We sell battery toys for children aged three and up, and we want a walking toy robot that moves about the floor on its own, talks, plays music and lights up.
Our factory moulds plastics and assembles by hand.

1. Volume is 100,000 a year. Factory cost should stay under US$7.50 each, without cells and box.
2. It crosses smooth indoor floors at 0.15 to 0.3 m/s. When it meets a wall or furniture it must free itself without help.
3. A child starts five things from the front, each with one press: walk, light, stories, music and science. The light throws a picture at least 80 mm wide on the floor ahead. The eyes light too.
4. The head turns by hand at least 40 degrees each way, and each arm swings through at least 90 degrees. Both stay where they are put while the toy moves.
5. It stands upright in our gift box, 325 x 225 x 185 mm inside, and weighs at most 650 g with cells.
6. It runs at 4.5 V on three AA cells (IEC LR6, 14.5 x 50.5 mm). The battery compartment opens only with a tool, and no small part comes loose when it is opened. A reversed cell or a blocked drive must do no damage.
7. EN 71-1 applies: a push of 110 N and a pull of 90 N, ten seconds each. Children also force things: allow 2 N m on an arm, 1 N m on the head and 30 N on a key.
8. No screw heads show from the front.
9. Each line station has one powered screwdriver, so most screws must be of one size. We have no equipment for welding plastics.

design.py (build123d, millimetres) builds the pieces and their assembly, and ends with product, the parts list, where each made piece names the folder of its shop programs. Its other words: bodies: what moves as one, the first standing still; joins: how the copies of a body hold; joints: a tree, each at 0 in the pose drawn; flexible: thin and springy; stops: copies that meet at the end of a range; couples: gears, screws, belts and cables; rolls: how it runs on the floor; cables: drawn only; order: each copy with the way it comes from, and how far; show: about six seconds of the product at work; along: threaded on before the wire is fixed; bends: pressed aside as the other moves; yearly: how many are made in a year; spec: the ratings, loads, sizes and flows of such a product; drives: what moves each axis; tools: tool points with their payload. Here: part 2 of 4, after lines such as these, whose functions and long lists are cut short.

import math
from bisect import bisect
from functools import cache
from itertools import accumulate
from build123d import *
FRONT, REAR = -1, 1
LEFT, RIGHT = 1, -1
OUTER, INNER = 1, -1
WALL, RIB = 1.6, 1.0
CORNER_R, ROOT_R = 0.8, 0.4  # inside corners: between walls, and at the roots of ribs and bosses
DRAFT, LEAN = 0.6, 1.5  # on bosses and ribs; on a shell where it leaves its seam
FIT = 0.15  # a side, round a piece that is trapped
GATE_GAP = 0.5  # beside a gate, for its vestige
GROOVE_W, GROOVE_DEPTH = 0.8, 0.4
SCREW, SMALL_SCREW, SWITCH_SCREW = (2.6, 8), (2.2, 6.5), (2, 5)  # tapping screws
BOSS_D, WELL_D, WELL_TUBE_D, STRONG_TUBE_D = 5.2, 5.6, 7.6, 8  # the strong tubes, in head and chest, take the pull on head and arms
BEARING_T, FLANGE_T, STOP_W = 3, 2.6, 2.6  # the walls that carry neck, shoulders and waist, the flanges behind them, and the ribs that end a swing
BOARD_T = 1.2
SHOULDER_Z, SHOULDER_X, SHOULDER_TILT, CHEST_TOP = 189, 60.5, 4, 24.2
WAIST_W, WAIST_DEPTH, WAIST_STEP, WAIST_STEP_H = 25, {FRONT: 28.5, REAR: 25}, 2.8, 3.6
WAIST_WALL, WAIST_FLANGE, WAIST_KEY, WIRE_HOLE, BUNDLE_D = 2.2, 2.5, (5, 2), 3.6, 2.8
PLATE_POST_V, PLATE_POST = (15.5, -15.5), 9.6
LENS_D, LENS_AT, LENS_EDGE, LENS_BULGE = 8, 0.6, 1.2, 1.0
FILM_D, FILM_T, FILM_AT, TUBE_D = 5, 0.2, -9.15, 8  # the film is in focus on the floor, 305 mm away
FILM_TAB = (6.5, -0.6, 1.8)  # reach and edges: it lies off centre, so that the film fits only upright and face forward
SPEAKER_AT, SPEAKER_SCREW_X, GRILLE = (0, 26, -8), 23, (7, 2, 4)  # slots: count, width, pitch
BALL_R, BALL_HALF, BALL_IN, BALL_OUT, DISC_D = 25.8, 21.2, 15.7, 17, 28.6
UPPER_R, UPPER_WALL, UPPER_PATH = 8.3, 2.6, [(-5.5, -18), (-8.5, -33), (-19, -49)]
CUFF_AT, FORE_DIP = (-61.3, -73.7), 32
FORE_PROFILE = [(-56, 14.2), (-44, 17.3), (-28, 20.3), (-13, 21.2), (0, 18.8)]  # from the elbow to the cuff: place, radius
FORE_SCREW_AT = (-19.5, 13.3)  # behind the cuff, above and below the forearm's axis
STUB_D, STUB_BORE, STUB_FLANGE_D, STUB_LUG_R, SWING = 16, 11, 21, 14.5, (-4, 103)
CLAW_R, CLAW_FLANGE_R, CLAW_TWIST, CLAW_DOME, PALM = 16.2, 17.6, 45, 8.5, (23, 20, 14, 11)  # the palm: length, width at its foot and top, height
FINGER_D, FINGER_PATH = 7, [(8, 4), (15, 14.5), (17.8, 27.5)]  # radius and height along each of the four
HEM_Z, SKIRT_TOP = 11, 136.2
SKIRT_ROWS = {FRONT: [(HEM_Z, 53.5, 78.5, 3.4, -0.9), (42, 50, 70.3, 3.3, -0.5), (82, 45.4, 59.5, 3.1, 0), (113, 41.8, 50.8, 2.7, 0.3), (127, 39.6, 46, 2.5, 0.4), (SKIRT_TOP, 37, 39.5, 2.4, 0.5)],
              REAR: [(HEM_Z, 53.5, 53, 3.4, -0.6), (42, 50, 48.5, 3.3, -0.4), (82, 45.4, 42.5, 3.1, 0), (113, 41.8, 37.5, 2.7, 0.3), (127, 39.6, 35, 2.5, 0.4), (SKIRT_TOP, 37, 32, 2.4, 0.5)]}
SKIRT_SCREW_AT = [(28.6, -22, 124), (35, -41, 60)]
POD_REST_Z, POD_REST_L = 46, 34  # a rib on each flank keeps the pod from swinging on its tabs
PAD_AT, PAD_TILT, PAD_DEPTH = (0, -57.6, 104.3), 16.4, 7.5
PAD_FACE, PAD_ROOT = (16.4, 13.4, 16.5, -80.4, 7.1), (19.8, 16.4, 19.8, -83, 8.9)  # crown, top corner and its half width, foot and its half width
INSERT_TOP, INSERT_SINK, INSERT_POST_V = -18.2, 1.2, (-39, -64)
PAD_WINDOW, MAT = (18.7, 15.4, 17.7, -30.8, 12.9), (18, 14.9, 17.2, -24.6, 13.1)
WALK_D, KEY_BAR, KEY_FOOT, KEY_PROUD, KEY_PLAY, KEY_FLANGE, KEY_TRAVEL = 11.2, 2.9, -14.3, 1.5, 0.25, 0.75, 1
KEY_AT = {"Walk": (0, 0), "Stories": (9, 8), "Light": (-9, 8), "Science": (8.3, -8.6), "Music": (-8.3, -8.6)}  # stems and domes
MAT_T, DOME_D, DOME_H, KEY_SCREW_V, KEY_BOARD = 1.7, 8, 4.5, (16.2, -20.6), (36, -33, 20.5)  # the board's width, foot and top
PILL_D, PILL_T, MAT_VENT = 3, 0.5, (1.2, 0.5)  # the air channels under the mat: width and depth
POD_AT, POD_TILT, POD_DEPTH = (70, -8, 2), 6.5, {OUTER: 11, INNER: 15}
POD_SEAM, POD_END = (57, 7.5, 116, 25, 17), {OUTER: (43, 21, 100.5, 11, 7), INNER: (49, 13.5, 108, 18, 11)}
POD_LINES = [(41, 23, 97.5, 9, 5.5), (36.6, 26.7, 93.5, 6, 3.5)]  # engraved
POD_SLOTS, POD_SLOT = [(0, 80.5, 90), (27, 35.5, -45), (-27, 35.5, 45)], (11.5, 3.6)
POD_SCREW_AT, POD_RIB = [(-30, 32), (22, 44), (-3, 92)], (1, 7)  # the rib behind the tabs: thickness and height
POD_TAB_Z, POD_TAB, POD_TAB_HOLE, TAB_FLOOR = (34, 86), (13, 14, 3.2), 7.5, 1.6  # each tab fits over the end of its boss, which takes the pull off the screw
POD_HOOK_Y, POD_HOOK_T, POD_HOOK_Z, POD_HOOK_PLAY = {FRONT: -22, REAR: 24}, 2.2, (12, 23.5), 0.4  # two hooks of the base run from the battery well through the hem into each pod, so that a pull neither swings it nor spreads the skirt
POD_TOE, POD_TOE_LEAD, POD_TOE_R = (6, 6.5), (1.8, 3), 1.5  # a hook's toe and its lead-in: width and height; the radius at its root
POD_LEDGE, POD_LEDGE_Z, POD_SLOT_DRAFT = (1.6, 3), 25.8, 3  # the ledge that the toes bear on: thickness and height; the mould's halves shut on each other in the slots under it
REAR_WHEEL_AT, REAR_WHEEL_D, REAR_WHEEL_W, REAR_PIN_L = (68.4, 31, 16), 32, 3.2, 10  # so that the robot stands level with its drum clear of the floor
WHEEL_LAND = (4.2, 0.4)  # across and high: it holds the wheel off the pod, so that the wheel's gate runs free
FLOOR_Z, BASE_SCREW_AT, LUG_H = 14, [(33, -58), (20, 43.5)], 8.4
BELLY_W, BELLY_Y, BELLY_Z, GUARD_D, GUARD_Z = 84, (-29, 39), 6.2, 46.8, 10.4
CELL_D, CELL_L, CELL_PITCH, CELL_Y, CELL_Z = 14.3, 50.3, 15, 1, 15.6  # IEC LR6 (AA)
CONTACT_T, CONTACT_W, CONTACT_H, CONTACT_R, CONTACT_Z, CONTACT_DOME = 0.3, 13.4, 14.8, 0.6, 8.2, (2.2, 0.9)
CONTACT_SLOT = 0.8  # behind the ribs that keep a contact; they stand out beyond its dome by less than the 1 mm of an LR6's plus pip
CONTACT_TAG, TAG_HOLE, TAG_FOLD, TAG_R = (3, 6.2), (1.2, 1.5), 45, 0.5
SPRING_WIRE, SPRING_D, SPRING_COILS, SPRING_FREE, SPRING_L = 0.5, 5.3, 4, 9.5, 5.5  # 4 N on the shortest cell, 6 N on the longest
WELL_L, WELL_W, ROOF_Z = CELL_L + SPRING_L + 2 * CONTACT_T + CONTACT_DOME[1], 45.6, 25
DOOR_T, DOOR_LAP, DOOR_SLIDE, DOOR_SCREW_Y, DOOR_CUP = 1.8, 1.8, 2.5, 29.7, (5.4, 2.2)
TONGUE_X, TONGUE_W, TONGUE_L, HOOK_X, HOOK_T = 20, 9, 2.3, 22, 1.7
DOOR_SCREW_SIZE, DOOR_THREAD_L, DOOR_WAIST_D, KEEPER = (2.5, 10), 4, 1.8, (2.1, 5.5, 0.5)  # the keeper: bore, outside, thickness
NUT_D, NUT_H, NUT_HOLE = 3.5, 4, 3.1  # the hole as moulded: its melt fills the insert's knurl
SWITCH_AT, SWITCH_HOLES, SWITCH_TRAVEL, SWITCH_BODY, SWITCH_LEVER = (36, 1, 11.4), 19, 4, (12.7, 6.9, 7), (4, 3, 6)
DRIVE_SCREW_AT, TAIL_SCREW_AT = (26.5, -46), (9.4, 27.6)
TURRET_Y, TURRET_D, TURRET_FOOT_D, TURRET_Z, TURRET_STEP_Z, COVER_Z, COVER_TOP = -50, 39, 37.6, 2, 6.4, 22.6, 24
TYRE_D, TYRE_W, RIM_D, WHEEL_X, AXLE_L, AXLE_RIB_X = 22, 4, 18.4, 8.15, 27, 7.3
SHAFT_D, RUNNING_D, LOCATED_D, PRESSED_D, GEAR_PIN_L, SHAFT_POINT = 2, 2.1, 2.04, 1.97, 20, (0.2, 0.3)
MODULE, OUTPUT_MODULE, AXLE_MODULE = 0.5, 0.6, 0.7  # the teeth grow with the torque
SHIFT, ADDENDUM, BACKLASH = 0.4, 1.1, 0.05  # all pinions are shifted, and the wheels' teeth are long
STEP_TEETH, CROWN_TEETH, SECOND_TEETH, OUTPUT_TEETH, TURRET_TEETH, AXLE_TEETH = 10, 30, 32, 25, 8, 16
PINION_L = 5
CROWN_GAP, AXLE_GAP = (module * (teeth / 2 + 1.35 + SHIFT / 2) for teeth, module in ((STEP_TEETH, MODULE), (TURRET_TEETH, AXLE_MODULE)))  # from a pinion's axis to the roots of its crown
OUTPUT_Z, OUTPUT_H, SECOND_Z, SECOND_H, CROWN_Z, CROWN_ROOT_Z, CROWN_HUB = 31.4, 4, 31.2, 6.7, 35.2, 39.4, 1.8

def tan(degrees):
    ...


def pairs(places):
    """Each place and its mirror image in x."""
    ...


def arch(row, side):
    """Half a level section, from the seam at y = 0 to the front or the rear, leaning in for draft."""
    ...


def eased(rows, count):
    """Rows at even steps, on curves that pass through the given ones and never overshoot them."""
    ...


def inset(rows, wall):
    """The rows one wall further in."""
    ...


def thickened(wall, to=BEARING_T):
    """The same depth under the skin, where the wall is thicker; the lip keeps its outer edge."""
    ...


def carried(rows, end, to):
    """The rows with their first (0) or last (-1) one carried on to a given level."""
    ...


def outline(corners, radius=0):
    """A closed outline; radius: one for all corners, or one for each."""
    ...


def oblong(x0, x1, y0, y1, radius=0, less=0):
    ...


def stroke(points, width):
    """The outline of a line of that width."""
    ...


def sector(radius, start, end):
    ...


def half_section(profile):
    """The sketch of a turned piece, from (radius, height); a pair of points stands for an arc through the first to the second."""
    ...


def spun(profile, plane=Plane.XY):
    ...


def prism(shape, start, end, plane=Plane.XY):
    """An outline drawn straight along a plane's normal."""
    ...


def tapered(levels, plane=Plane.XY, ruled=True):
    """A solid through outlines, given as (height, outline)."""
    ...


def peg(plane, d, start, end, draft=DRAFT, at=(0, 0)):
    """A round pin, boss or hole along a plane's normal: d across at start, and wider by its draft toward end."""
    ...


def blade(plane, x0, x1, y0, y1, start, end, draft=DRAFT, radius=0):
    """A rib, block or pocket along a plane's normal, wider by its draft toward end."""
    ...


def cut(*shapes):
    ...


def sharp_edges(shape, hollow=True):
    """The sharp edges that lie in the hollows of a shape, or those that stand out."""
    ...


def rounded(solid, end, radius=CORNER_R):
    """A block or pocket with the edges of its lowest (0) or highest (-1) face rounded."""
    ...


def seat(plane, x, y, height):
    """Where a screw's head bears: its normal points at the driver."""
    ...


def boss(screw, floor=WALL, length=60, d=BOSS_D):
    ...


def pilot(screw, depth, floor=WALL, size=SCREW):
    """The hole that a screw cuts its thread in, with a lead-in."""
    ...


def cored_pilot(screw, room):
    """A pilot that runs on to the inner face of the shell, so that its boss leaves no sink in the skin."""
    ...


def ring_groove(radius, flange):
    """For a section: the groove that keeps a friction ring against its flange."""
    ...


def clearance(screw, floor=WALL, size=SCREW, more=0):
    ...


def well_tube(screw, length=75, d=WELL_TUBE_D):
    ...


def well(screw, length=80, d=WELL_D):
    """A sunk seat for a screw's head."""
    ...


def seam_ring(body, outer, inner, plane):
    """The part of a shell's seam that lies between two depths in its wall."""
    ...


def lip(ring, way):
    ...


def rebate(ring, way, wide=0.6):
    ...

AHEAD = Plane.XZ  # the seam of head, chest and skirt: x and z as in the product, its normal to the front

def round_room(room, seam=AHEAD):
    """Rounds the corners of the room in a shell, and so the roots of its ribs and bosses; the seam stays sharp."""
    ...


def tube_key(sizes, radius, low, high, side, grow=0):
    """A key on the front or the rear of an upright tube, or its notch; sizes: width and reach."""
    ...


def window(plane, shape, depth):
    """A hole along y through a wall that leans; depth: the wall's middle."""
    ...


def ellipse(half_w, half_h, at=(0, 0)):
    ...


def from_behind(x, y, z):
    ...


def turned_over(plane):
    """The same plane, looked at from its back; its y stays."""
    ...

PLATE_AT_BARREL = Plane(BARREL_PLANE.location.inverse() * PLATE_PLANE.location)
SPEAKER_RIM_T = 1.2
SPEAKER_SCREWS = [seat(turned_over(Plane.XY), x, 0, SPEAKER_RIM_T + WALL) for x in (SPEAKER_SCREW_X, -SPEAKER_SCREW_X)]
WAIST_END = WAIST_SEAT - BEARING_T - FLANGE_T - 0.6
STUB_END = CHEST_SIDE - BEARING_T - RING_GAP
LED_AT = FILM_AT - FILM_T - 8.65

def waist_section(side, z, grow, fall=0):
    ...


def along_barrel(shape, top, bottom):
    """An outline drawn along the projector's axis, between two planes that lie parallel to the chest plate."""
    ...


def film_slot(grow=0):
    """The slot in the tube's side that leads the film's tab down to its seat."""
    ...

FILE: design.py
def make_projector_tube():
    """Holds the lens, the film in its focus and the LED; its ears draw the chest plate home."""
    end, r, ear = LED_AT + 1, TUBE_D / 2, -PLATE_POST - WALL / 2
    holes = [PLATE_AT_BARREL.from_local_coords((0, v, ear)) for v in PLATE_POST_V]
    with BuildPart() as tube:
        revolve(half_section([(0, LENS_AT), (r - 0.15, LENS_AT), (r + 0.1, FILM_AT + 0.5), (r - 0.15, end), (0, end)]), Axis.Z)
        add(along_barrel(oblong(-5.2, 5.2, holes[1].Y - 3.6, holes[0].Y + 3.6, 3), -PLATE_POST, -PLATE_POST - WALL))
        revolve(half_section([(0, LENS_AT), (2.8, LENS_AT), (1.9, FILM_AT), (FILM_D / 2 + 0.05, FILM_AT), (FILM_D / 2 + 0.13, end), (0, end)]), Axis.Z, mode=Mode.SUBTRACT)
        cut(film_slot(), *(prism(ellipse(1.45, 1.7, (0, hole.Y)), 5, -30) for hole in holes))
    return tube.part


def make_film():
    """The picture, with a tab to grip it by, which also clocks it in the tube."""
    with BuildPart() as film:
        with BuildSketch():
            Circle(FILM_D / 2)
            add(Face(oblong(0, *FILM_TAB)))
        extrude(amount=FILM_T, dir=(0, 0, 1))
    return film.part


def make_speaker_clamp():
    back = -SPEAKER_RIM_T
    with BuildPart() as clamp:
        with BuildSketch(Plane.XY.offset(back)):
            Circle(SPEAKER_D / 2 + 1.5)
            SlotCenterToCenter(2 * SPEAKER_SCREW_X, 7.5)
            Circle(SPEAKER_D / 2 - 2.1, mode=Mode.SUBTRACT)
        extrude(amount=-WALL)
        revolve(half_section([(SPEAKER_D / 2 + FIT, back), (SPEAKER_D / 2 + 1.5, back), (SPEAKER_D / 2 + 1.5, -0.1), (SPEAKER_D / 2 + 0.45, -0.1), (SPEAKER_D / 2 + FIT, -0.4)]), Axis.Z)
        cut(*(clearance(screw) for screw in SPEAKER_SCREWS))
    return clamp.part


# ================================================================ arms; the left one is drawn, the right one is its mirror image
CUFF_PLANE = Plane((*CUFF_AT, 0), (0, 0, 1), (*polar(-1, FORE_DIP), 0))
FORE_SCREWS = [Plane(CUFF_PLANE.from_local_coords((-WALL, v, FORE_SCREW_AT[0])), z_dir=(0, 0, -1)) for v in (FORE_SCREW_AT[1], -FORE_SCREW_AT[1])]
BALL_SCREW = Plane((0, 0, -WALL), z_dir=(0, 0, -1))
CLAW_FLANGE, CLAW_FLAT = (-2, -3.2), 16.3  # the flat keeps the claw from turning


@cache
def arm_body(wall=0):
    """Ball, upper arm and forearm as one solid, or the room in them."""
    (back, back_r), (_, cuff_r) = FORE_PROFILE[0], FORE_PROFILE[-1]
    thick = thickened(wall, UPPER_WALL)  # the upper arm, and the elbow's end wall that it enters
    with BuildPart() as arm:
        with BuildSketch(Plane.XZ.rotated((0, 0, 50))):
            Ellipse(BALL_R - wall, BALL_HALF - wall)
            with Locations((0, wall - BALL_IN)):
                Rectangle(BALL_R + 1, BALL_IN + BALL_OUT - 2 * wall, align=Align.MIN, mode=Mode.INTERSECT)
        revolve(axis=Axis.Z)
        with BuildLine() as path:
            ThreePointArc(*UPPER_PATH)
        with BuildSketch(Plane(path.line @ 0, (0, 0, 1), path.line % 0)):
            Circle(UPPER_R - thick)
        sweep(path=path.line)
        with BuildSketch(Plane(CUFF_PLANE.origin, (0, 0, 1), -CUFF_PLANE.y_dir)) as forearm:
            with BuildLine():
                Spline(*[(r - wall, w + thick * (w == back) - wall * (w == 0)) for w, r in FORE_PROFILE])
                Polyline((cuff_r - wall, -wall), (4, 2.5 - wall), (0, 2.5 - wall), (0, back - 3 + thick), (1, back - 3 + thick), (back_r - wall, back + thick))
            make_face()
            fillet(forearm.vertices().sort_by_distance((back_r, back))[0], 3.5 - wall + 2 * (thick - wall))
        revolve(axis=Axis(CUFF_PLANE.origin, CUFF_PLANE.z_dir))
    return arm.part.solid()


def arm_seam(outer, inner):
    return seam_ring(lambda wall: arm_body(wall).split(Plane.XY), outer, inner, Plane.XY)


def cuff_seat(grow=0):
    """The cuff's mouth, with the groove for the claw's flange."""
    (front, back), mouth, groove = CLAW_FLANGE, CLAW_R + 0.2 + grow, CLAW_FLANGE_R + 0.2
    with BuildPart() as seat_:
        revolve(half_section([(0, front + 0.25), (mouth, front + 0.25), (groove, front + 0.05), (groove, back - 0.05), (14.8, back - 0.45), (14.8, -8), (0, -8)]), Axis.Z)
        for side in (OUTER, INNER):
            split(bisect_by=Plane((0, CLAW_FLAT + 0.3, 0), z_dir=(side * tan(DRAFT), 1, 0)), keep=Keep.BOTTOM)
        add(peg(Plane.XY, 2 * mouth, front + 0.25, 8, 0))
    return CUFF_PLANE * seat_.part


@cache
def arm_half(side):
    with BuildPart() as room:
        add(arm_body(WALL))
        cut(spun([(0, 4), (25, 4), (25, -6.4), (5, -3.6), (0, -3.6)], CUFF_PLANE))  # the cuff's end wall
        if side == OUTER:
            cut(*(boss(screw, length=30) for screw in (BALL_SCREW, *FORE_SCREWS)))
            cut(*(blade(Plane.XY.rotated((0, 0, turn)), -BALL_R, BALL_R, -RIB / 2, RIB / 2, BALL_OUT - 6, BALL_OUT + 3) for turn in (0, 90)))  # four ribs brace the ball's boss
        else:
            cut(*(well_tube(screw, 30) for screw in FORE_SCREWS), peg(BALL_SCREW, STUB_BORE + 2.6, -WALL, 30))
            split(bisect_by=Plane.XY.offset(0.5), keep=Keep.BOTTOM)
            fillet(room.faces().filter_by(Plane.XY).sort_by(Axis.Z)[0].outer_wire().edges(), WALL)  # round the ball's flat
            fillet(sharp_edges(room.part, hollow=False).filter_by_position(Axis.Z, -BALL_IN - 5, -WALL), ROOT_R)
    with BuildPart() as half:
        add(arm_body())
        split(bisect_by=Plane.XY, keep=Keep.TOP if side == OUTER else Keep.BOTTOM)
        cut(room.part)
        if side == OUTER:
            add(lip(arm_seam, (0, 0, -1)))
            cut(*(cored_pilot(screw, arm_body(WALL)) for screw in (BALL_SCREW, *FORE_SCREWS)))
            cut(spun([(DISC_D / 2, BALL_OUT), (DISC_D / 2 - 0.1, BALL_OUT - GROOVE_DEPTH), (DISC_D / 2 - GROOVE_W + 0.1, BALL_OUT - GROOVE_DEPTH), (DISC_D / 2 - GROOVE_W, BALL_OUT)]))
        else:
            cut(*rebate(arm_seam, (0, 0, -1)))
            flange, end = STUB_FLANGE_D / 2, STUB_END - FLANGE_T  # its ring goes on over a fitting cone and the flange's lead-in
            revolve(half_section([(0, end), (flange - 1, end), (flange, end + 1), (flange, STUB_END), *ring_groove(STUB_D / 2, STUB_END), (STUB_D / 2, -BALL_IN), (0, -BALL_IN)]), Axis.Z)
            fillet([edge for edge in sharp_edges(half.part).filter_by(GeomType.CIRCLE) if round(edge.arc_center.Z, 2) in (-BALL_IN, round(STUB_END, 2))], ROOT_R)  # both roots of the stub
            add(prism(sector(STUB_LUG_R, 90 + SWING[1], 270 + SWING[0]), STUB_END, STUB_END - FLANGE_T))  # the lug that meets the chest's stops
            cut(*(well(screw, 30) for screw in FORE_SCREWS), well(BALL_SCREW, 30, STUB_BORE))
            fillet(sharp_edges(half.part).sort_by_distance(BALL_SCREW.origin)[0], CORNER_R)
        cut(cuff_seat())
    return half.part


def make_left_arm_outer():
    return arm_half(OUTER)


def make_left_arm_inner():
    return arm_half(INNER)


def mirrored(piece, about):
    with BuildPart() as image:
        add(piece)
        mirror(about=about, mode=Mode.REPLACE)
    return image.part


def make_right_arm_outer():
    return mirrored(arm_half(OUTER), Plane.XY)


def make_right_arm_inner():
    return mirrored(arm_half(INNER), Plane.XY)


def claw_dome(wall=0):
    _, back = CLAW_FLANGE
    return spun([(0, back), (CLAW_R - wall, back), (CLAW_R - wall - 0.15, 0), ((CLAW_R - wall - 1.5, CLAW_DOME * 0.53 - wall * 0.4), (11 - wall * 0.6, CLAW_DOME - wall)), (0, CLAW_DOME - wall)])


def claw_palm(wall=0):
    long, foot, top, high = PALM
    levels = ((2, foot, 0), (high - 2.8 - wall / 2, foot, 0.2), (high - wall, top + 1, 0.6))
    return tapered([(z, oblong(-long / 2, long / 2, -wide / 2, wide / 2, 2.5, less + wall)) for z, wide, less in levels], Plane.XY.rotated((0, 0, -CLAW_TWIST)))


def make_claw():
    front, back = CLAW_FLANGE
    with BuildPart() as finger:
        with BuildLine(Plane.XZ) as path:
            ThreePointArc(*FINGER_PATH)
        with BuildSketch(Plane(path.line @ 0, (0, 1, 0), path.line % 0)):
            Circle(FINGER_D / 2)
        sweep(path=path.line)
        fillet(finger.faces().sort_by(Axis.Z)[-1].edges(), FINGER_D * 0.4)
        with BuildSketch(Plane(path.line @ 0, (0, 1, 0), path.line % 0)):  # a groove on the inner side keeps the finger from sinking
            add(Face(outline([(0.6, 0.6), (1.5, FINGER_D / 2 + 0.5), (-1.5, FINGER_D / 2 + 0.5), (-0.6, 0.6)], [0.5, 0, 0, 0.5])))
        sweep(path=path.line, mode=Mode.SUBTRACT)
    with BuildPart() as claw:
        with BuildSketch(Plane.XY.offset(back)):
            Circle(CLAW_FLANGE_R)
            with Locations((0, CLAW_FLAT + 5)):
                Rectangle(30, 10, mode=Mode.SUBTRACT)
        extrude(amount=front - back)
        add([claw_dome(), claw_palm()])
        with PolarLocations(0, 4):
            add(finger.part)
        cut(claw_dome(WALL), claw_palm(WALL + 0.4))
    return claw.part


# ================================================================ skirt and keypad
PAD_PLANE = Plane(PAD_AT, (1, 0, 0), (0, *polar(-1, -PAD_TILT)))
PAD_BACK = -PAD_DEPTH - WALL
SKIRT_SCREWS = [from_behind(*at) for at in pairs(SKIRT_SCREW_AT)]
BASE_SCREWS = [Plane((x, y, FLOOR_Z), z_dir=(0, 0, -1)) for x, y in pairs(BASE_SCREW_AT)]
INSERT_SCREWS = [seat(turned_over(Plane.XY), 0, v, -PAD_BACK) for v in INSERT_POST_V]
KEY_SCREWS = [seat(turned_over(Plane.XY), 0, v, BOARD_T - PAD_BACK) for v in KEY_SCREW_V]
TAB_THINNING = (POD_TAB_HOLE + 1) * tan(DRAFT)


def pod_face_x(z):
    """Where the inner face of the left pod lies."""
    return POD_AT[0] - POD_DEPTH[INNER] - (z - POD_AT[2]) * tan(POD_TILT)


TAB_SCREWS = [Plane((x, TAB_THINNING - POD_TAB[2], z), z_dir=(0, -1, 0)) for x, z in pairs([(pod_face_x(z) - POD_TAB_HOLE, z) for z in POD_TAB_Z])]


@cache
def skirt_body(side, wall=0):
    """Half the skirt, or the room in it, which is open below."""
    rows = eased(SKIRT_ROWS[side], 18)
    if wall:
        rows = carried(carried(inset(rows, wall), 0, HEM_Z - 2), -1, SKIRT_TOP - thickened(wall))
    return Solid.make_loft([arch(row, side) for row in rows])


def hem_plane(side):
    _, _, depth, _, drop = SKIRT_ROWS[side][0]
    return Plane((0, 0, HEM_Z), z_dir=(0, side * drop, depth))


def skirt_seam(outer, inner):
    return seam_ring(lambda wall: skirt_body(FRONT, wall).split(Plane.XY.offset(HEM_Z + (0.3 if wall < 1 else -1))), outer, inner, AHEAD)


def waist_opening(side, grow=0):
    low, high, half = SKIRT_TOP - BEARING_T - 1.5, SKIRT_TOP + 5, WAIST_W + FIT + grow
    hole = Solid.extrude(Face(waist_section(side, low, FIT + grow)), (0, 0, high - low))
    bevel = Solid.make_loft([waist_section(side, SKIRT_TOP + rise, FIT + grow + more, DRAFT) for rise, more in ((-0.5, -0.2), (0.2, 0.5), (6, 0.5))], ruled=True)  # clears the root of the waist's step
    return [hole, bevel, blade(Plane.XY, -half, half, 0, -side * 2, low, high, 0), tube_key(WAIST_KEY, WAIST_DEPTH[side], low, high, side, 0.1 + grow)]


def top_beams(side):
    """Two ribs under the skirt's top, beside the waist's flange, and at the rear, where the top is narrow, a web between them."""
    x, _, z = SKIRT_SCREW_AT[0]
    low = z if side == REAR else z + WELL_TUBE_D / 2 + 0.8
    ribs = [blade(AHEAD, hand * x - 0.6, hand * x + 0.6, low, SKIRT_TOP, -side * 1.5, -side * 50) for hand in (LEFT, RIGHT)]
    floor = SHOULDER_Z + WAIST_END - 0.4
    return ribs if side == FRONT else [*ribs, blade(AHEAD, -x, x, floor - WALL, floor, -16, -50)]


def pod_rests(side):
    x = pod_face_x(POD_REST_Z + WALL / 2) - 0.05
    return blade(AHEAD, -x, x, POD_REST_Z - WALL / 2, POD_REST_Z + WALL / 2, 0, -side * POD_REST_L, -DRAFT)


def tab_notches(grow=0):
    half = POD_TAB[1] / 2 + FIT + grow
    return [blade(AHEAD, math.copysign(abs(s.origin.X) + 3.5, s.origin.X), math.copysign(60, s.origin.X), s.origin.Z - half, s.origin.Z + half, -2, POD_TAB[2] + FIT + grow, 0) for s in TAB_SCREWS]


def hem_slots(side, grow=0):
    """For the hooks of the base."""
    y, half, x = POD_HOOK_Y[side], POD_HOOK_T / 2 + POD_HOOK_PLAY + grow, SKIRT_ROWS[side][0][1]
    return [blade(Plane.XY, hand * (x - 5.5), hand * (x + 0.5), y - half, y + half, POD_HOOK_Z[1] + POD_HOOK_PLAY + grow, HEM_Z - 1) for hand in (LEFT, RIGHT)]


def pad_outline(sizes, less=0, radius=4):
    """The keypad's shield: a crowned top, straight flanks and a narrow foot."""
    crown, top, wide, foot, narrow = sizes
    with BuildSketch() as shield:
        with BuildLine():
            Polyline((wide - less, top - less * 0.8), (narrow - less, foot + less), (less - narrow, foot + less), (less - wide, top - less * 0.8))
            ThreePointArc((less - wide, top - less * 0.8), (0, crown - less), (wide - less, top - less * 0.8))
        make_face()
        fillet(shield.vertices().group_by(Axis.Y)[-1], max(radius - less, 1))
        fillet(shield.vertices().group_by(Axis.Y)[0], max(radius * 0.65 - less, 0.8))
    return shield.face().outer_wire()


def pad_pocket(wall=0):
    """The bezel's seat, sunk along y into the skirt; with a wall, what it takes from the room."""
    floor = PAD_PLANE.offset(-PAD_DEPTH - wall)
    return Solid.make_loft([floor * pad_outline(PAD_ROOT, -FIT - wall, 5), Pos(0, -12, 0) * (floor * pad_outline(PAD_ROOT, -FIT - wall - 0.25, 5))], ruled=True)


def base_lugs(side):
    """Two lugs in each half take the base's screws; between screw and wall they are hollow from below."""
    screws = [screw for screw in BASE_SCREWS if screw.origin.Y * side > 0]
    bars = [blade(AHEAD, s.origin.X - BOSS_D / 2, s.origin.X + BOSS_D / 2, FLOOR_Z + WALL + 0.03, FLOOR_Z + WALL + LUG_H, side * BOSS_D / 2 - s.origin.Y, -side * 90) for s in screws]
    return screws, [bar - lug_pocket(screw, side) for bar, screw in zip(bars, screws)]


def lug_pocket(screw, side, grow=0, down_to=FLOOR_Z):
    (x, y, _), half = screw.origin, BOSS_D / 2 - RIB + grow
    return blade(Plane.XY, x - half, x + half, y + side * (BOSS_D / 2 - 0.2 - grow), y + side * 18, FLOOR_Z + WALL + LUG_H - RIB + grow, down_to)


def make_skirt_front():
    base_screws, lugs = base_lugs(FRONT)
    with BuildPart() as room:
        add(skirt_body(FRONT, WALL))
        cut(pad_pocket(WALL), *top_beams(FRONT), *(boss(screw) for screw in SKIRT_SCREWS))
        round_room(room)
        cut(*lugs)
    with BuildPart() as skirt:
        add([skirt_body(FRONT), pod_rests(FRONT)])
        cut(room.part, pad_pocket())
        add(lip(skirt_seam, (0, 1, 0)))
        cut(*waist_opening(FRONT), *tab_notches(), *hem_slots(FRONT))
        cut(window(PAD_PLANE, pad_outline(PAD_WINDOW), PAD_BACK + WALL / 2), *(window(PAD_PLANE, ellipse(1.45, 1.7, (0, v)), PAD_BACK + WALL / 2) for v in INSERT_POST_V))
        cut(*(cored_pilot(screw, skirt_body(FRONT, WALL)) for screw in SKIRT_SCREWS), *(pilot(screw, 7.2) for screw in base_screws))
    return skirt.part


def make_skirt_rear():
    base_screws, lugs = base_lugs(REAR)
    with BuildPart() as room:
        add(skirt_body(REAR, WALL))
        cut(*top_beams(REAR), *(well_tube(screw, 95) for screw in SKIRT_SCREWS), *(boss(screw, TAB_FLOOR) for screw in TAB_SCREWS))
        cut(*(blade(AHEAD, s.origin.X, s.origin.X * 1.6, s.origin.Z - 0.6, s.origin.Z + 0.6, -2.5, -50) for s in (*TAB_SCREWS, *SKIRT_SCREWS)))  # ribs brace them
        round_room(room)
        cut(*lugs)
    with BuildPart() as skirt:
        add([skirt_body(REAR), pod_rests(REAR)])
        cut(room.part, *rebate(skirt_seam, (0, 1, 0)), *waist_opening(REAR), *hem_slots(REAR))
        add([*(well_tube(screw, 2 - screw.origin.Y) for screw in SKIRT_SCREWS), *(boss(screw, TAB_FLOOR, 4) for screw in TAB_SCREWS)])
        cut(*(well(screw, 95) for screw in SKIRT_SCREWS), *(pilot(screw, 18, TAB_FLOOR) for screw in TAB_SCREWS), *(pilot(screw, 7.2) for screw in base_screws))
    return skirt.part


@cache
def key_outline(name, grow=0):
    """One of the four keys round the middle one, or that one."""
    if name == "Walk":
        return Wire.make_circle(WALK_D / 2 + grow)
    x, v = KEY_AT[name]
    bar = KEY_BAR / 2 - grow
    shield = pad_outline(PAD_FACE, 2 - grow, 4.5)
    with BuildSketch() as key:
        add(Face(shield))
        add(Face(oblong(math.copysign(bar, x), math.copysign(30, x), *((bar, 30) if v > 0 else (KEY_FOOT - grow, -bar)))), mode=Mode.INTERSECT)
        Circle(WALK_D / 2 + KEY_BAR - grow, mode=Mode.SUBTRACT)
        fillet([p for p in key.vertices() if v < 0 or abs(p.X) < bar + 0.01 or p.Y < bar + 0.01], max(1.3 + grow, 0.3))
    return key.face().outer_wire()


def insert_outline(less):
    crown, top, wide, foot, narrow = PAD_FACE
    half = narrow + (wide - narrow) * (INSERT_TOP - foot) / (top - foot)
    return pad_outline((INSERT_TOP + 1.5, INSERT_TOP + 1, half, foot, narrow), less, 2.8)


def bezel_body(wall=0):
    return tapered([(-wall, pad_outline(PAD_FACE, wall * 0.55)), (-PAD_DEPTH, pad_outline(PAD_ROOT, wall, 5))])


def make_keypad_bezel():
    bar_v = KEY_FOOT - KEY_FLANGE - 1
    with BuildPart() as room:
        add(bezel_body(WALL))
        cut(blade(Plane.XY, -30, 30, -90, bar_v, 0, -INSERT_SINK - 1.3, 0))
        cut(blade(Plane.XY, -30, 30, bar_v - RIB / 2, bar_v + RIB / 2, -PAD_DEPTH, 0))  # this rib and the next two press the mat
        round_room(room, Plane.XY.offset(-PAD_DEPTH))
        cut(*(blade(Plane.XY, x, 2 * x, -0.45, 0.45, -PAD_DEPTH, 0) for x in (11, -11)))
        cut(*(boss(screw, BOARD_T, 9, 2 * SMALL_SCREW[0]) for screw in KEY_SCREWS))
    with BuildPart() as bezel:
        add(bezel_body())
        cut(room.part, rounded(prism(insert_outline(1.1), 1, -INSERT_SINK), 0, ROOT_R))
        cut(blade(Plane.XY, -1.5, 1.5, INSERT_TOP - 1, INSERT_TOP + 0.25 + GATE_GAP, ROOT_R - INSERT_SINK, 1, radius=0.3))  # for the insert's gate
        add([boss(screw, BOARD_T, 2.5, 2 * SMALL_SCREW[0]) for screw in KEY_SCREWS])
        cut(*(prism(key_outline(name, KEY_PLAY), 1, -WALL - 0.01) for name in KEY_AT))
        cut(*(pilot(screw, 5.85, BOARD_T, SMALL_SCREW) for screw in KEY_SCREWS), *(peg(Plane.XY, BOSS_D + 0.5, 0, -4, 0, (0, v)) for v in INSERT_POST_V))
    return bezel.part


def make_belly_insert():
    with BuildPart() as insert:
        add(tapered([(-INSERT_SINK, insert_outline(1.5)), (ROOT_R - INSERT_SINK, insert_outline(1.25)), (0.1, insert_outline(1.3)), (0.45, insert_outline(1.6))]))
        add([boss(screw, length=PAD_DEPTH - 1) for screw in INSERT_SCREWS])
        cut(*(pilot(screw, 6.95) for screw in INSERT_SCREWS))
    return insert.part


def key_cap(name):
    """Hollow, with a flange behind the bezel and a stem on its dome."""
    foot = -WALL - 1
    with BuildPart() as key:
        extrude(Plane.XY.offset(foot) * Face(key_outline(name, KEY_FLANGE)), 1, (0, 0, 1))
        cut(peg(Plane.XY, 2 * SMALL_SCREW[0] + 0.7, 0, -4, 0, (0, KEY_SCREW_V[0])))
        add(prism(key_outline(name), -WALL, KEY_PROUD))
        fillet(key.faces().sort_by(Axis.Z)[-1].edges(), 0.6)
        cut(prism(key_outline(name, -1.15), foot, KEY_PROUD - 1.2))
        add(peg(Plane.XY, 2.4, PAD_BACK + DOME_H, KEY_PROUD - 1, 1, KEY_AT[name]))
    return key.part


def make_walk_key():
    return key_cap("Walk")


def make_stories_key():
    return key_cap("Stories")


def make_science_key():
    return key_cap("Science")


def make_light_key():
    return mirrored(key_cap("Stories"), Plane.YZ)


def make_music_key():
    return mirrored(key_cap("Science"), Plane.YZ)


def make_key_mat():
    """Five domes, each moulded onto a carbon pill that stands one travel above the board; channels in the underside let them breathe."""
    r, (wide, deep) = DOME_D / 2, MAT_VENT
    with BuildPart() as mat:
        add(prism(pad_outline(MAT), 0, MAT_T))
        for at in KEY_AT.values():
            here = Plane((*at, 0))
            add(spun([(0, MAT_T), (r, MAT_T), (2.2, DOME_H - 0.8), (2.1, DOME_H), (0, DOME_H)], here))
            cut(spun([(0, 0), (r - 0.7, 0), (r - 0.75, MAT_T - 0.1), (1.75, DOME_H - 1.25), (1.6, KEY_TRAVEL + PILL_T), (0, KEY_TRAVEL + PILL_T)], here))
        cut(*(prism(stroke([(0, 0), at], wide), 0, deep) for at in KEY_AT.values() if any(at)), prism(stroke([(0, 0), (0, 2 * MAT[0])], wide), 0, deep))
        cut(*(peg(Plane.XY, 2 * SMALL_SCREW[0] + 0.2, 0, MAT_T, 0, (0, v)) for v in KEY_SCREW_V))
    return mat.part

# ================================================================ pods; the left one is drawn, the right one is its mirror image
POD_SCREWS = [Plane((-z * tan(POD_TILT) - WALL, y, z), z_dir=(-1, 0, 0)) for y, z in POD_SCREW_AT]
POD_WHEEL = Plane(Vector(REAR_WHEEL_AT) - Vector(POD_AT), z_dir=(1, 0, 0))
WHEEL_ROOM = REAR_WHEEL_W / 2 + 0.6
POD_TABS = [Plane(screw.origin - Vector(POD_AT), z_dir=screw.z_dir) for screw in TAB_SCREWS if screw.origin.X > 0]
POD_LEDGE_X = pod_face_x(POD_LEDGE_Z) + WALL + POD_LEDGE[1]
POD_TOE_X = POD_LEDGE_X + FIT


def pod_outline(sizes, less=0, bow=1.5):
    """A rounded triangle with bowed sides, as (y, z)."""
    half, bottom, top, low_r, top_r = (size - less * way for size, way in zip(sizes, (1, -1, 1, 1, 1)))
    low, high = Vector(half - low_r, bottom + low_r + bow), Vector(0, top - top_r)
    way = high - low
    normal = math.degrees(math.atan2(way.Y, way.X) - math.acos((low_r - top_r) / way.length))
    flank, under = math.degrees(4 * bow / way.length), math.degrees(2 * bow / low.X)
    a, b, c = low + Vector(polar(low_r, under - 90)), low + Vector(polar(low_r, normal - flank)), high + Vector(polar(top_r, normal + flank))
    right = [a, low + Vector(polar(low_r, -30)), b, (b + c) / 2 + Vector(polar(bow, normal)), c]
    ring = [*right, Vector(0, top), *(Vector(-p.X, p.Y) for p in reversed(right)), Vector(0, a.Y - bow), a]
    return Wire([Edge.make_three_point_arc(*ring[k:k + 3]) for k in range(0, 12, 2)])


def pod_plane(x):
    """A pod's sections lean in at the top; this one meets the floor at x."""
    return Plane((x, 0, 0), (0, 1, 0), (1, 0, tan(POD_TILT)))


@cache
def pod_body(side, wall=0):
    """The outer or the inner half of a pod, its edge rounded like a quarter ellipse; or the room in it."""
    turns = [polar(1, 3 + 8.5 * k) for k in range(9)]
    (cos0, sin0), (cos1, sin1), sections = turns[0], turns[-1], []
    for cos, sin in turns:
        fall, rise = (cos0 - cos) / (cos0 - cos1), (sin - sin0) / (sin1 - sin0)
        sizes = [a + (b - a) * fall for a, b in zip(POD_SEAM, POD_END[side])]
        sections.append(pod_plane(side * (POD_DEPTH[side] - wall) * rise) * pod_outline(sizes, wall * (1 - 0.72 * fall)))
    return Solid.make_loft(sections)


def pod_seam(outer, inner):
    return [pod_plane(0) * Face(pod_outline(POD_SEAM, outer), [pod_outline(POD_SEAM, inner)])]


def wheel_room(grow=0):
    return peg(POD_WHEEL, REAR_WHEEL_D + 1.6 + 2 * grow, -WHEEL_ROOM, WHEEL_ROOM, 0)


def tab_socket(tab):
    return peg(tab, BOSS_D + 0.15, -TAB_FLOOR, -POD_TAB[2] - 1, 2)


def pod_ribs():
    """One rib runs up behind both tabs, and a low one along the pod is the ledge for the hooks of the base, each from rim to rim."""
    (thick, high), y, z, half = POD_RIB, -POD_AT[1] - POD_TAB[2] / 2, POD_LEDGE_Z - POD_AT[2], POD_LEDGE[0] / 2
    level = pod_plane(WALL + high - POD_DEPTH[INNER])
    return [blade(level, y - thick / 2, y + thick / 2, -10, 130, 0, -high - WALL), blade(Plane.YZ, -70, 70, z - half, z + half, POD_LEDGE_X - POD_AT[0], -35)]


def hook_slots(grow=0):
    """The hooks of the base come up through the pod's rim and inner face."""
    half, top = POD_HOOK_T / 2 + POD_HOOK_PLAY + grow, POD_HOOK_Z[1] + POD_HOOK_PLAY + grow - POD_AT[2]
    end = POD_TOE_X + POD_TOE[0] + POD_HOOK_PLAY + grow - POD_AT[0]
    return [blade(Plane.YZ, y - POD_AT[1] - half, y - POD_AT[1] + half, 0, top, end, -25, POD_SLOT_DRAFT, CORNER_R) for y in POD_HOOK_Y.values()]


@cache
def pod_half(side):
    with BuildPart() as room:
        add(pod_body(side, WALL))
        cut(*(boss(screw, length=30) if side == OUTER else well_tube(screw, 30) for screw in POD_SCREWS))
        if side == INNER:
            cut(*pod_ribs())
            round_room(room, pod_plane(0))
        cut(peg(POD_WHEEL, BOSS_D + 1, -side * 3, side * 20))
    with BuildPart() as half:
        add(pod_body(side))
        if side == INNER:
            long, high, thick = POD_TAB
            for tab in POD_TABS:
                root, y, z = tab.origin.X + POD_TAB_HOLE + 1, -POD_AT[1], tab.origin.Z
                add(blade(Plane.YZ, y - thick, y, z - high / 2, z + high / 2, root, root - long - 1, -DRAFT, CORNER_R))
            fillet(sharp_edges(half.part), ROOT_R)
        cut(room.part)
        cut(*(peg(screw, WELL_TUBE_D + 1, -WALL, -WALL + side * 2, 0) for screw in POD_SCREWS))
        add([boss(screw, length=2) if side == OUTER else well_tube(screw, 0.4) for screw in POD_SCREWS])
        if side == OUTER:
            add(lip(pod_seam, (-1, 0, 0)))
            cut(*(cored_pilot(screw, pod_body(OUTER, WALL)) for screw in POD_SCREWS))
            with BuildSketch(pod_plane(POD_DEPTH[OUTER])):
                for line in POD_LINES:
                    add(Face(pod_outline(line), [pod_outline(line, GROOVE_W)]))
                for y, z, turn in POD_SLOTS:
                    with Locations(Location((y, z), turn)):
                        SlotOverall(*POD_SLOT)
                        SlotOverall(*(size - 2 * GROOVE_W for size in POD_SLOT), mode=Mode.SUBTRACT)
            extrude(amount=GROOVE_DEPTH, dir=(-1, 0, 0), mode=Mode.SUBTRACT)
        else:
            cut(*rebate(pod_seam, (-1, 0, 0)), *(well(screw, 30) for screw in POD_SCREWS), *hook_slots())
            for tab in POD_TABS:
                cut(clearance(tab, POD_TAB[2]), tab_socket(tab))
        cut(wheel_room())
        mouth = WHEEL_ROOM - WHEEL_LAND[1] * (side == OUTER)
        if side == OUTER:
            add(peg(POD_WHEEL, WHEEL_LAND[0], mouth, WHEEL_ROOM, 0))
        cut(pilot(turned_over(POD_WHEEL) if side == OUTER else POD_WHEEL, REAR_PIN_L / 2 - mouth + 0.1, mouth))
    return half.part


def make_left_pod_outer():
    return pod_half(OUTER)


def make_left_pod_inner():
    return pod_half(INNER)


def make_right_pod_outer():
    return mirrored(pod_half(OUTER), Plane.YZ)


def make_right_pod_inner():
    return mirrored(pod_half(INNER), Plane.YZ)


def make_rear_wheel():
    """Dished on its inner side; its flat outer side runs against a land in the pod."""
    r, half, hub, web = REAR_WHEEL_D / 2, REAR_WHEEL_W / 2, WHEEL_ROOM - 0.2, REAR_WHEEL_W / 2 - 1.2
    with BuildPart() as wheel:
        revolve(half_section([(1.1, -hub), (2.6, -hub), (2.9, web), (r - half - 0.8, web), (r - half - 0.5, -half), (r - half, -half), ((r, 0), (r - half, half)), (1.1, half)]), Axis.Z)
    return wheel.part


# ================================================================ base and battery well
BELLY_FLOOR, DOOR_TOP = BELLY_Z + WALL, BELLY_Z + DOOR_T
CELL_YS = [CELL_Y + k * CELL_PITCH for k in (-1, 0, 1)]
DOOR_FRONT, DOOR_BACK, DOOR_HALF = CELL_Y - WELL_W / 2 - DOOR_LAP, DOOR_SCREW_Y + 4.6, WELL_L / 2 + DOOR_LAP
HOOK_Y = CELL_Y + WELL_W / 2 + WALL + 0.4 + TONGUE_L
DOOR_SCREW = Plane((0, DOOR_SCREW_Y, BELLY_Z + DOOR_CUP[1]), z_dir=(0, 0, -1))
LEDGE_Z, CUP_R, CUP_TOP = BELLY_FLOOR + WALL, DOOR_CUP[0] / 2 + 1.4, DOOR_TOP + DOOR_CUP[1] + KEEPER[2]
NUT_Z = CUP_TOP + DOOR_THREAD_L + 0.1  # the screw's thread backs out of the nut before it meets its keeper on the door
SWITCH_PLANE = Plane(SWITCH_AT, (0, 1, 0), (0, 0, 1))
SWITCH_EAR_T = 0.4
SWITCH_SCREWS = [seat(SWITCH_PLANE, way * SWITCH_HOLES / 2, 0, SWITCH_EAR_T) for way in (1, -1)]
DRIVE_SCREWS = [Plane((x, y, ROOF_Z + WALL)) for x, y in (*pairs([DRIVE_SCREW_AT]), TAIL_SCREW_AT)]
TURRET_PLANE = Plane((0, TURRET_Y, 0))
WELL_ENDS = [Plane((hand * WELL_L / 2, CELL_Y, CONTACT_Z), (0, -hand, 0), (-hand, 0, 0)) for hand in (LEFT, RIGHT)]  # x along the wall, y up, z into the well
END_CONTACT_X, END_DOMES, BRIDGE_X, BRIDGE_DOMES = CELL_PITCH, [0], -CELL_PITCH / 2, [CELL_PITCH / 2, -CELL_PITCH / 2]
DOME_V, TAG_ROOT = CELL_Z - CONTACT_Z, ROOF_Z - CONTACT_Z + 0.1


def belly(wall=0):
    return blade(Plane.XY, wall - BELLY_W / 2, BELLY_W / 2 - wall, BELLY_Y[0] + wall, BELLY_Y[1] - wall, BELLY_Z + wall, FLOOR_Z + WALL + wall, 2, 3.2 - wall)


def battery_well(wall=0):
    """The room for three cells, or with a wall, its outside."""
    return blade(Plane.XY, -WELL_L / 2 - wall, WELL_L / 2 + wall, CELL_Y - WELL_W / 2 - wall, CELL_Y + WELL_W / 2 + wall, ROOF_Z - WALL + wall, BELLY_Z + 0.5)


def cell_room():
    """The well, with two dividers between the cells."""
    with BuildPart() as room:
        add(battery_well())
        cut(*(blade(Plane.XY, -20, 20, y - RIB / 2, y + RIB / 2, CELL_Z + 2.2, ROOF_Z - 1, 3, 0.4) for y in (CELL_Y - CELL_PITCH / 2, CELL_Y + CELL_PITCH / 2)))
        fillet(room.faces().sort_by(Axis.Z)[-1].edges(), ROOT_R)
    return room.part


def door_outline(grow=0, slide=0):
    return oblong(-DOOR_HALF - grow, DOOR_HALF + grow, DOOR_FRONT - grow, DOOR_BACK + grow + slide, 1.5)


def hook_windows(top=DOOR_TOP):
    """The door's openings under the toes of its hooks, through which the mould forms them."""
    half = TONGUE_W / 2 + 0.3
    return [blade(Plane.XY, x - half, x + half, HOOK_Y - TONGUE_L - 0.3, HOOK_Y, BELLY_Z - 1, top, 0) for x in (HOOK_X, -HOOK_X)]


def cup_room(wall=0):
    """Where the door's cup lies and slides, or with a wall, its outside."""
    r = CUP_R + 0.2 + wall
    return blade(Plane.XY, -r, r, DOOR_SCREW_Y - r + wall / 2, DOOR_SCREW_Y + r + DOOR_SLIDE, CUP_TOP + wall, DOOR_TOP - 0.1 + wall / 2, radius=r - 0.5)


def screw_slot(grow=0):
    """Once it is undone, the captive screw slides back in here with the door."""
    r = DOOR_SCREW_SIZE[0] / 2 + 0.15 + grow
    return blade(Plane.XY, -r, r, DOOR_SCREW_Y - r, DOOR_SCREW_Y + r + DOOR_SLIDE, NUT_Z + grow, CUP_TOP - 1, radius=r - 0.2)


def pod_hook(y):
    """A web from a left corner of the battery well; it thickens toward its toe, whose lead-in draws the pod home."""
    (foot, top), (wide, high), (lead, rise), x = POD_HOOK_Z, POD_TOE, POD_TOE_LEAD, POD_TOE_X
    root, flank, floor, middle, tip = WELL_L / 2 + WALL / 4, (BELLY_W - WALL) / 2, BELLY_Z + WALL / 2, FLOOR_Z + WALL / 2, top + high
    swell = (tip - middle) * tan(DRAFT)
    corners = [(root, floor), (flank, floor), (flank, foot), (x, foot), (x + wide, middle), (x + wide - swell, tip), (x + lead, tip), (x, tip - rise), (x - (high - rise) * tan(DRAFT), top), (root, top)]

    def plan(z, more):
        ends = (root - 1, RIB / 2 + more), (x + wide + 1, POD_HOOK_T / 2 + more)
        return z, outline([*((u, y - half) for u, half in ends), *((u, y + half) for u, half in reversed(ends))])

    with BuildPart() as hook:
        add(tapered([plan(floor, (tip - floor) * tan(DRAFT)), plan(tip, 0)]))
        add(blade(Plane.XY, flank, x + 2 * wide, y - POD_HOOK_T, y + POD_HOOK_T, floor, middle, 0), mode=Mode.SUBTRACT)
        add(tapered([plan(foot, 0), plan(middle, swell)]))
        add(prism(outline(corners, [0, 0, 0, *[CORNER_R] * 5, POD_TOE_R, 0]), -50, 50, AHEAD), mode=Mode.INTERSECT)
    return hook.part


def make_base():
    """Closes the skirt; its belly holds the cells, three bosses carry the drive, and four hooks hold the pods."""
    top, edges, hooks = FLOOR_Z + WALL, [], [pod_hook(y) for y in POD_HOOK_Y.values()]
    for side in (FRONT, REAR):
        _, half, depth, n, _ = carried([list(row) for row in SKIRT_ROWS[side]], 0, top)[0]
        edges += arch((FLOOR_Z, half - WALL - 0.3, depth - WALL - 0.35, n, 0), side).edges().filter_by(GeomType.BSPLINE)
    with BuildPart() as base:
        extrude(Face(Wire(edges)), WALL, (0, 0, 1))
        add(spun([(GUARD_D / 2, GUARD_Z), (GUARD_D / 2 + 0.05, FLOOR_Z + 1), (GUARD_D / 2 - 1.35, FLOOR_Z + 1), (GUARD_D / 2 - 1.3, GUARD_Z)], TURRET_PLANE))
        add(belly())
        fillet(sharp_edges(base.part), CORNER_R)
        cut(rounded(belly(WALL), 0))
        add([rounded(battery_well(WALL), -1, ROOT_R + WALL), prism(door_outline(WALL + 0.2, DOOR_SLIDE), BELLY_Z + 1, LEDGE_Z), *hooks, *(hook.mirror(Plane.YZ) for hook in hooks)])
        add(blade(DRIVE_SCREWS[2], -BOSS_D / 2, BOSS_D / 2, -2 * BOSS_D, BOSS_D / 2, -WALL, BELLY_FLOOR - ROOF_Z, radius=2.5))  # the drive's rear boss is joined to the well
        fillet(sharp_edges(base.part), ROOT_R)
        add([peg(TURRET_PLANE, TURRET_D + 4.6, top + 3, FLOOR_Z + 1), *(boss(screw, length=ROOF_Z - FLOOR_Z - 1) for screw in DRIVE_SCREWS[:2])])
        for x, y in pairs([DRIVE_SCREW_AT]):  # ribs tie the bosses to the turret's collar and to the belly
            add([blade(Plane.XY, x - 0.75, x + 0.75, y - 14, BELLY_Y[0] + 0.5, top + 4, FLOOR_Z + 1, radius=0.6), blade(Plane.XY, x * 0.78, x, y - 0.75, y + 0.75, top + 2.8, FLOOR_Z + 1)])
        add([boss(screw, SWITCH_EAR_T, SWITCH_AT[2] - BELLY_Z - 1, 4.4) for screw in SWITCH_SCREWS])
        fillet(sharp_edges(base.part).filter_by_position(Axis.Z, 0, top + 0.1), ROOT_R)
        add([cup_room(WALL), peg(Plane.XY, 2 * NUT_D, NUT_Z + NUT_H, CUP_TOP, at=(0, DOOR_SCREW_Y))])
        add(blade(Plane.XY, -1.5, 1.5, CELL_Y + WELL_W / 2 + 1, DOOR_SCREW_Y - NUT_D + 0.8, NUT_Z + NUT_H - 0.5, CUP_TOP + 1))  # ties the nut's boss to the well
        add(blade(Plane.XY, -2.8, 2.8, DOOR_SCREW_Y, DOOR_SCREW_Y + DOOR_SLIDE + 2.8, NUT_Z + 1.2, CUP_TOP + 1, radius=2.5))
        cut(cell_room(), rounded(prism(door_outline(0.2, DOOR_SLIDE), BELLY_Z, DOOR_TOP), -1, ROOT_R), rounded(cup_room(), -1, ROOT_R))
        cut(screw_slot(), peg(Plane.XY, NUT_HOLE, NUT_Z, NUT_Z + NUT_H, at=(0, DOOR_SCREW_Y)))
        for x in (HOOK_X, -HOOK_X):  # the door's hooks come through to lie on the ledge
            cut(blade(Plane.XY, x - TONGUE_W / 2 - 0.3, x + TONGUE_W / 2 + 0.3, HOOK_Y - 0.1, HOOK_Y + HOOK_T + DOOR_SLIDE + 0.3, BELLY_Z, LEDGE_Z + 0.1, 0))
        for x in (TONGUE_X, -TONGUE_X):  # the door's tongues come through to lie on the belly's floor
            cut(blade(Plane.XY, x - TONGUE_W / 2 - 0.3, x + TONGUE_W / 2 + 0.3, DOOR_FRONT - 3, DOOR_FRONT + 3, BELLY_FLOOR, LEDGE_Z + 0.1, 0))
            cut(blade(Plane.XY, x - TONGUE_W / 2 - 0.3, x + TONGUE_W / 2 + 0.3, DOOR_FRONT - 0.2, DOOR_FRONT + 3, BELLY_Z, BELLY_FLOOR, 0))
        for end in WELL_ENDS:  # ribs keep the contacts against the end walls
            level = Plane((end.origin.X, CELL_Y, 0), end.x_dir, (0, 0, 1))
            spans = (-WELL_W / 2 - 0.5, -WELL_W / 2 + 2.3), (CELL_PITCH / 2 - 2, CELL_PITCH / 2 + 2), (WELL_W / 2 - 2.3, WELL_W / 2 + 0.5)
            add([blade(level, x0, x1, -CONTACT_SLOT - RIB, -CONTACT_SLOT, BELLY_FLOOR + 2, ROOF_Z - 1) for x0, x1 in spans])
            add([blade(level, x - wide / 2, x + wide / 2, -1.2, 0.6, BELLY_FLOOR + 2, ROOF_Z - 1) for x, wide in ((CELL_PITCH / 2, RIB), (WELL_W / 2, 1.6), (-WELL_W / 2, 1.6))])
            cut(*(blade(level, x - CONTACT_TAG[0] / 2 - 0.2, x + CONTACT_TAG[0] / 2 + 0.2, -1, 0, ROOF_Z - WALL - ROOT_R, ROOF_Z, 0) for x in (END_CONTACT_X, BRIDGE_X)))
        cut(*(pilot(screw, SWITCH_AT[2] - BELLY_Z, SWITCH_EAR_T, SWITCH_SCREW) for screw in SWITCH_SCREWS))
        cut(blade(SWITCH_PLANE, -(long := (SWITCH_LEVER[0] + SWITCH_TRAVEL + 1) / 2), long, -(wide := (SWITCH_LEVER[1] + 1) / 2), wide, 0, -6, 0))
        cut(peg(TURRET_PLANE, TURRET_D + 1.6, top + 3, BELLY_Z + 5), *(pilot(screw, deep) for screw, deep in zip(DRIVE_SCREWS, (9.4, 9.4, 15.4))), *(clearance(screw) for screw in BASE_SCREWS))
    return base.part


def make_battery_door():
    """It slides forward until two tongues and two hooks hold its four corners; the screw, sunk in a cup, locks it there."""
    with BuildPart() as door:
        add([rounded(prism(door_outline(), BELLY_Z, DOOR_TOP), -1, ROOT_R), peg(DOOR_SCREW, 2 * CUP_R, -DOOR_T, DOOR_CUP[1] - 1)])
        for x in (TONGUE_X, -TONGUE_X):
            add(blade(Plane.XY, x - TONGUE_W / 2, x + TONGUE_W / 2, DOOR_FRONT, DOOR_FRONT + TONGUE_L, DOOR_TOP - ROOT_R, LEDGE_Z, 0))
            add(blade(Plane.XY, x - TONGUE_W / 2, x + TONGUE_W / 2, DOOR_FRONT - TONGUE_L, DOOR_FRONT, BELLY_FLOOR + 0.05, LEDGE_Z, 0))
        cut(*hook_windows())
        toe, top = LEDGE_Z + 0.05, LEDGE_Z + HOOK_T
        for x in (HOOK_X, -HOOK_X):
            with BuildSketch(Plane.YZ.offset(x)):
                Polygon((HOOK_Y, DOOR_TOP), (HOOK_Y + HOOK_T, DOOR_TOP), (HOOK_Y + HOOK_T, top), (HOOK_Y - TONGUE_L, top), (HOOK_Y - TONGUE_L, toe + 0.4), (HOOK_Y - TONGUE_L + 0.6, toe), (HOOK_Y, toe), align=None)
            extrude(amount=TONGUE_W / 2, both=True)
        with BuildSketch(Plane.XY.offset(DOOR_TOP)):  # two ribs under the cells
            with Locations((10, CELL_Y + 0.5), (-10, CELL_Y + 0.5)):
                Rectangle(RIB, WELL_W - 8)
        extrude(amount=CELL_Z - CELL_D / 2 - 0.1 - DOOR_TOP)
        cut(peg(DOOR_SCREW, DOOR_CUP[0], 0, DOOR_CUP[1]), clearance(DOOR_SCREW, size=DOOR_SCREW_SIZE))
    return door.part


def contact(domes, eye, fold=TAG_FOLD):
    """A plate with a dome for each cell, which meets its pip or seats its spring; the tag is folded over the well's roof once the plate is in."""
    half, (wide, long), (d, h) = max(domes) + CONTACT_W / 2, CONTACT_TAG, CONTACT_DOME
    straight = CONTACT_H + long - TAG_ROOT - math.radians(fold) * (TAG_R + CONTACT_T / 2)
    with BuildPart() as plate:
        with BuildSketch():
            add(Face(oblong(-half, half, 0, CONTACT_H, CONTACT_R)))
            add(Face(oblong(-wide / 2, wide / 2, 1, TAG_ROOT)))
        extrude(amount=CONTACT_T, dir=(0, 0, 1))
        for x in domes:
            add(spun([(0, CONTACT_T), (d / 2 + h, CONTACT_T), (d / 2, CONTACT_T + h), (0, CONTACT_T + h)], Plane((x, DOME_V, 0))))
            cut(spun([(0, 0), (d / 2 + h, 0), (d / 2, h), (0, h)], Plane((x, DOME_V, 0))))
        if fold:
            with BuildSketch(Plane.XZ.offset(-TAG_ROOT)):
                Rectangle(wide, CONTACT_T, align=(Align.CENTER, Align.MIN))
            revolve(axis=Axis((0, TAG_ROOT, -TAG_R), (-1, 0, 0)), revolution_arc=fold)
        with BuildSketch(tag_plane(fold)):
            Rectangle(wide, straight, align=(Align.CENTER, Align.MIN))
            if eye:
                with Locations((0, straight - TAG_HOLE[1])):
                    Circle(TAG_HOLE[0] / 2, mode=Mode.SUBTRACT)
        extrude(amount=CONTACT_T)
    return plate.part


def tag_plane(fold=TAG_FOLD):
    """The back of a contact's tag, beyond its fold."""
    cos, sin = polar(1, fold)
    return Plane((0, TAG_ROOT + TAG_R * sin, TAG_R * (cos - 1)), (1, 0, 0), (0, sin, cos))


def make_end_contact():
    return contact(END_DOMES, eye=True)


def make_bridge_contact():
    return contact(BRIDGE_DOMES, eye=False)


def make_battery_spring():
    with BuildPart() as spring:
        with BuildSketch():
            Circle(SPRING_D / 2)
            Circle(SPRING_D / 2 - SPRING_WIRE, mode=Mode.SUBTRACT)
        extrude(amount=SPRING_L)
    return spring.part


# ================================================================ gears, 20 degrees
def tooth_angle(teeth, module, shift, radius):
    """Half the angle that an involute tooth spans at a radius, in radians."""
    pitch, involute = module * teeth / 2, lambda a: math.tan(a) - a
    base = pitch * math.cos(math.radians(20))
    return (math.pi / 2 + 2 * shift * tan(20)) / teeth - BACKLASH / (2 * pitch) + involute(math.radians(20)) - involute(math.acos(min(base / radius, 1)))


def gear(teeth, module, shift=0):
    """The sketch of a spur gear with a tooth on +x."""
    pitch = module * teeth / 2
    root, tip = pitch - module * (1.25 - shift), pitch + module * (1 + shift / 2 if shift else ADDENDUM)
    start = max(pitch * math.cos(math.radians(20)), root + 0.05)
    flank = [(r, math.degrees(tooth_angle(teeth, module, shift, r))) for r in (root, start, start + 0.4 * (tip - start), tip)]
    edges, step = [], 360 / teeth
    for k in range(teeth):
        rising, falling = ([polar(r, k * step + way * a) for r, a in flank] for way in (-1, 1))
        edges += [Edge.make_line(*rising[:2]), Edge.make_three_point_arc(*rising[1:]), Edge.make_line(rising[3], falling[3]), Edge.make_three_point_arc(*falling[:0:-1]), Edge.make_line(falling[1], falling[0]),
                  Edge.make_three_point_arc(falling[0], polar(root, (k + 0.5) * step), polar(root, (k + 1) * step - flank[0][1]))]
    return Face(Wire(edges))


def crown_radii(teeth, module):
    return [module * (teeth / 2 + more) for more in (-0.2, 0.8, 1.8)]


def crown_teeth(teeth, pinion, module, gap, root):
    """The teeth of a face gear for a pinion of so many teeth: at each radius the rack that rolls with it there."""
    sections, base, high = [], module * pinion / 2 * math.cos(math.radians(20)), 2 * module
    for radius in crown_radii(teeth, module):
        rolling = radius * pinion / teeth
        half = rolling * (math.pi / pinion - tooth_angle(pinion, module, SHIFT, rolling)) - BACKLASH
        at = lambda height: half + (gap - height - rolling) * math.tan(math.acos(base / rolling))
        foot = min(at(0), 0.44 * 2 * math.pi * radius / teeth)
        sections.append(Wire.make_polygon([(radius, way * wide, root + height) for way, wide, height in ((-1, foot, 0), (1, foot, 0), (1, at(high), high), (-1, at(high), high))]))
    tooth = Solid.make_loft(sections, ruled=True)
    return [tooth.rotate(Axis.Z, 360 * k / teeth) for k in range(teeth)]


def bore(d, length):
    """A shaft's hole from z = 0 up, with a lead-in at each end."""
    return spun([(0, 0), (d / 2 + 0.2, 0), (d / 2, 0.3), (d / 2, length - 0.3), (d / 2 + 0.2, length), (0, length)])


def pressed_pinion(teeth, module):
    """Its wall under the roots is 1.1 or more."""
    with BuildPart() as pinion:
        extrude(gear(teeth, module, SHIFT), PINION_L, (0, 0, 1))
        cut(bore(PRESSED_D, PINION_L))
    return pinion.part


def make_pinion():
    return pressed_pinion(STEP_TEETH, MODULE)


def make_turret_pinion():
    return pressed_pinion(TURRET_TEETH, AXLE_MODULE)


def make_crown_gear():
    root, top, rim = CROWN_ROOT_Z - CROWN_Z, CROWN_ROOT_Z - CROWN_Z + CROWN_HUB, crown_radii(CROWN_TEETH, MODULE)[2] + 0.1
    with BuildPart() as crown:
        extrude(gear(STEP_TEETH, MODULE, SHIFT), root - 1.2, (0, 0, 1))
        revolve(half_section([(0, root - 1.2), (rim, root - 1.2), (rim, root), (2.3, root), (2.2, top), (0, top)]), Axis.Z)
        add(crown_teeth(CROWN_TEETH, STEP_TEETH, MODULE, CROWN_GAP, root))
        cut(bore(RUNNING_D, top))
    return crown.part


def make_second_gear():
    step = CROWN_Z + 0.5 - SECOND_Z
    with BuildPart() as second:
        extrude(gear(STEP_TEETH, OUTPUT_MODULE, SHIFT), step, (0, 0, 1))
        extrude(Plane.XY.offset(step) * gear(SECOND_TEETH, MODULE), SECOND_H - step, (0, 0, 1))
        cut(bore(RUNNING_D, SECOND_H))
    return second.part


def make_output_gear():
    with BuildPart() as output:
        extrude(gear(OUTPUT_TEETH, OUTPUT_MODULE), OUTPUT_H - 1, (0, 0, 1))
        add(peg(Plane.XY, 4, OUTPUT_H, OUTPUT_H - 1))
        cut(bore(PRESSED_D, OUTPUT_H))
    return output.part


AXLE_CROWN_L = AXLE_RIB_X - 0.7  # its hub runs from a rib to the middle of the axle
AXLE_ROOT = AXLE_CROWN_L - AXLE_GAP
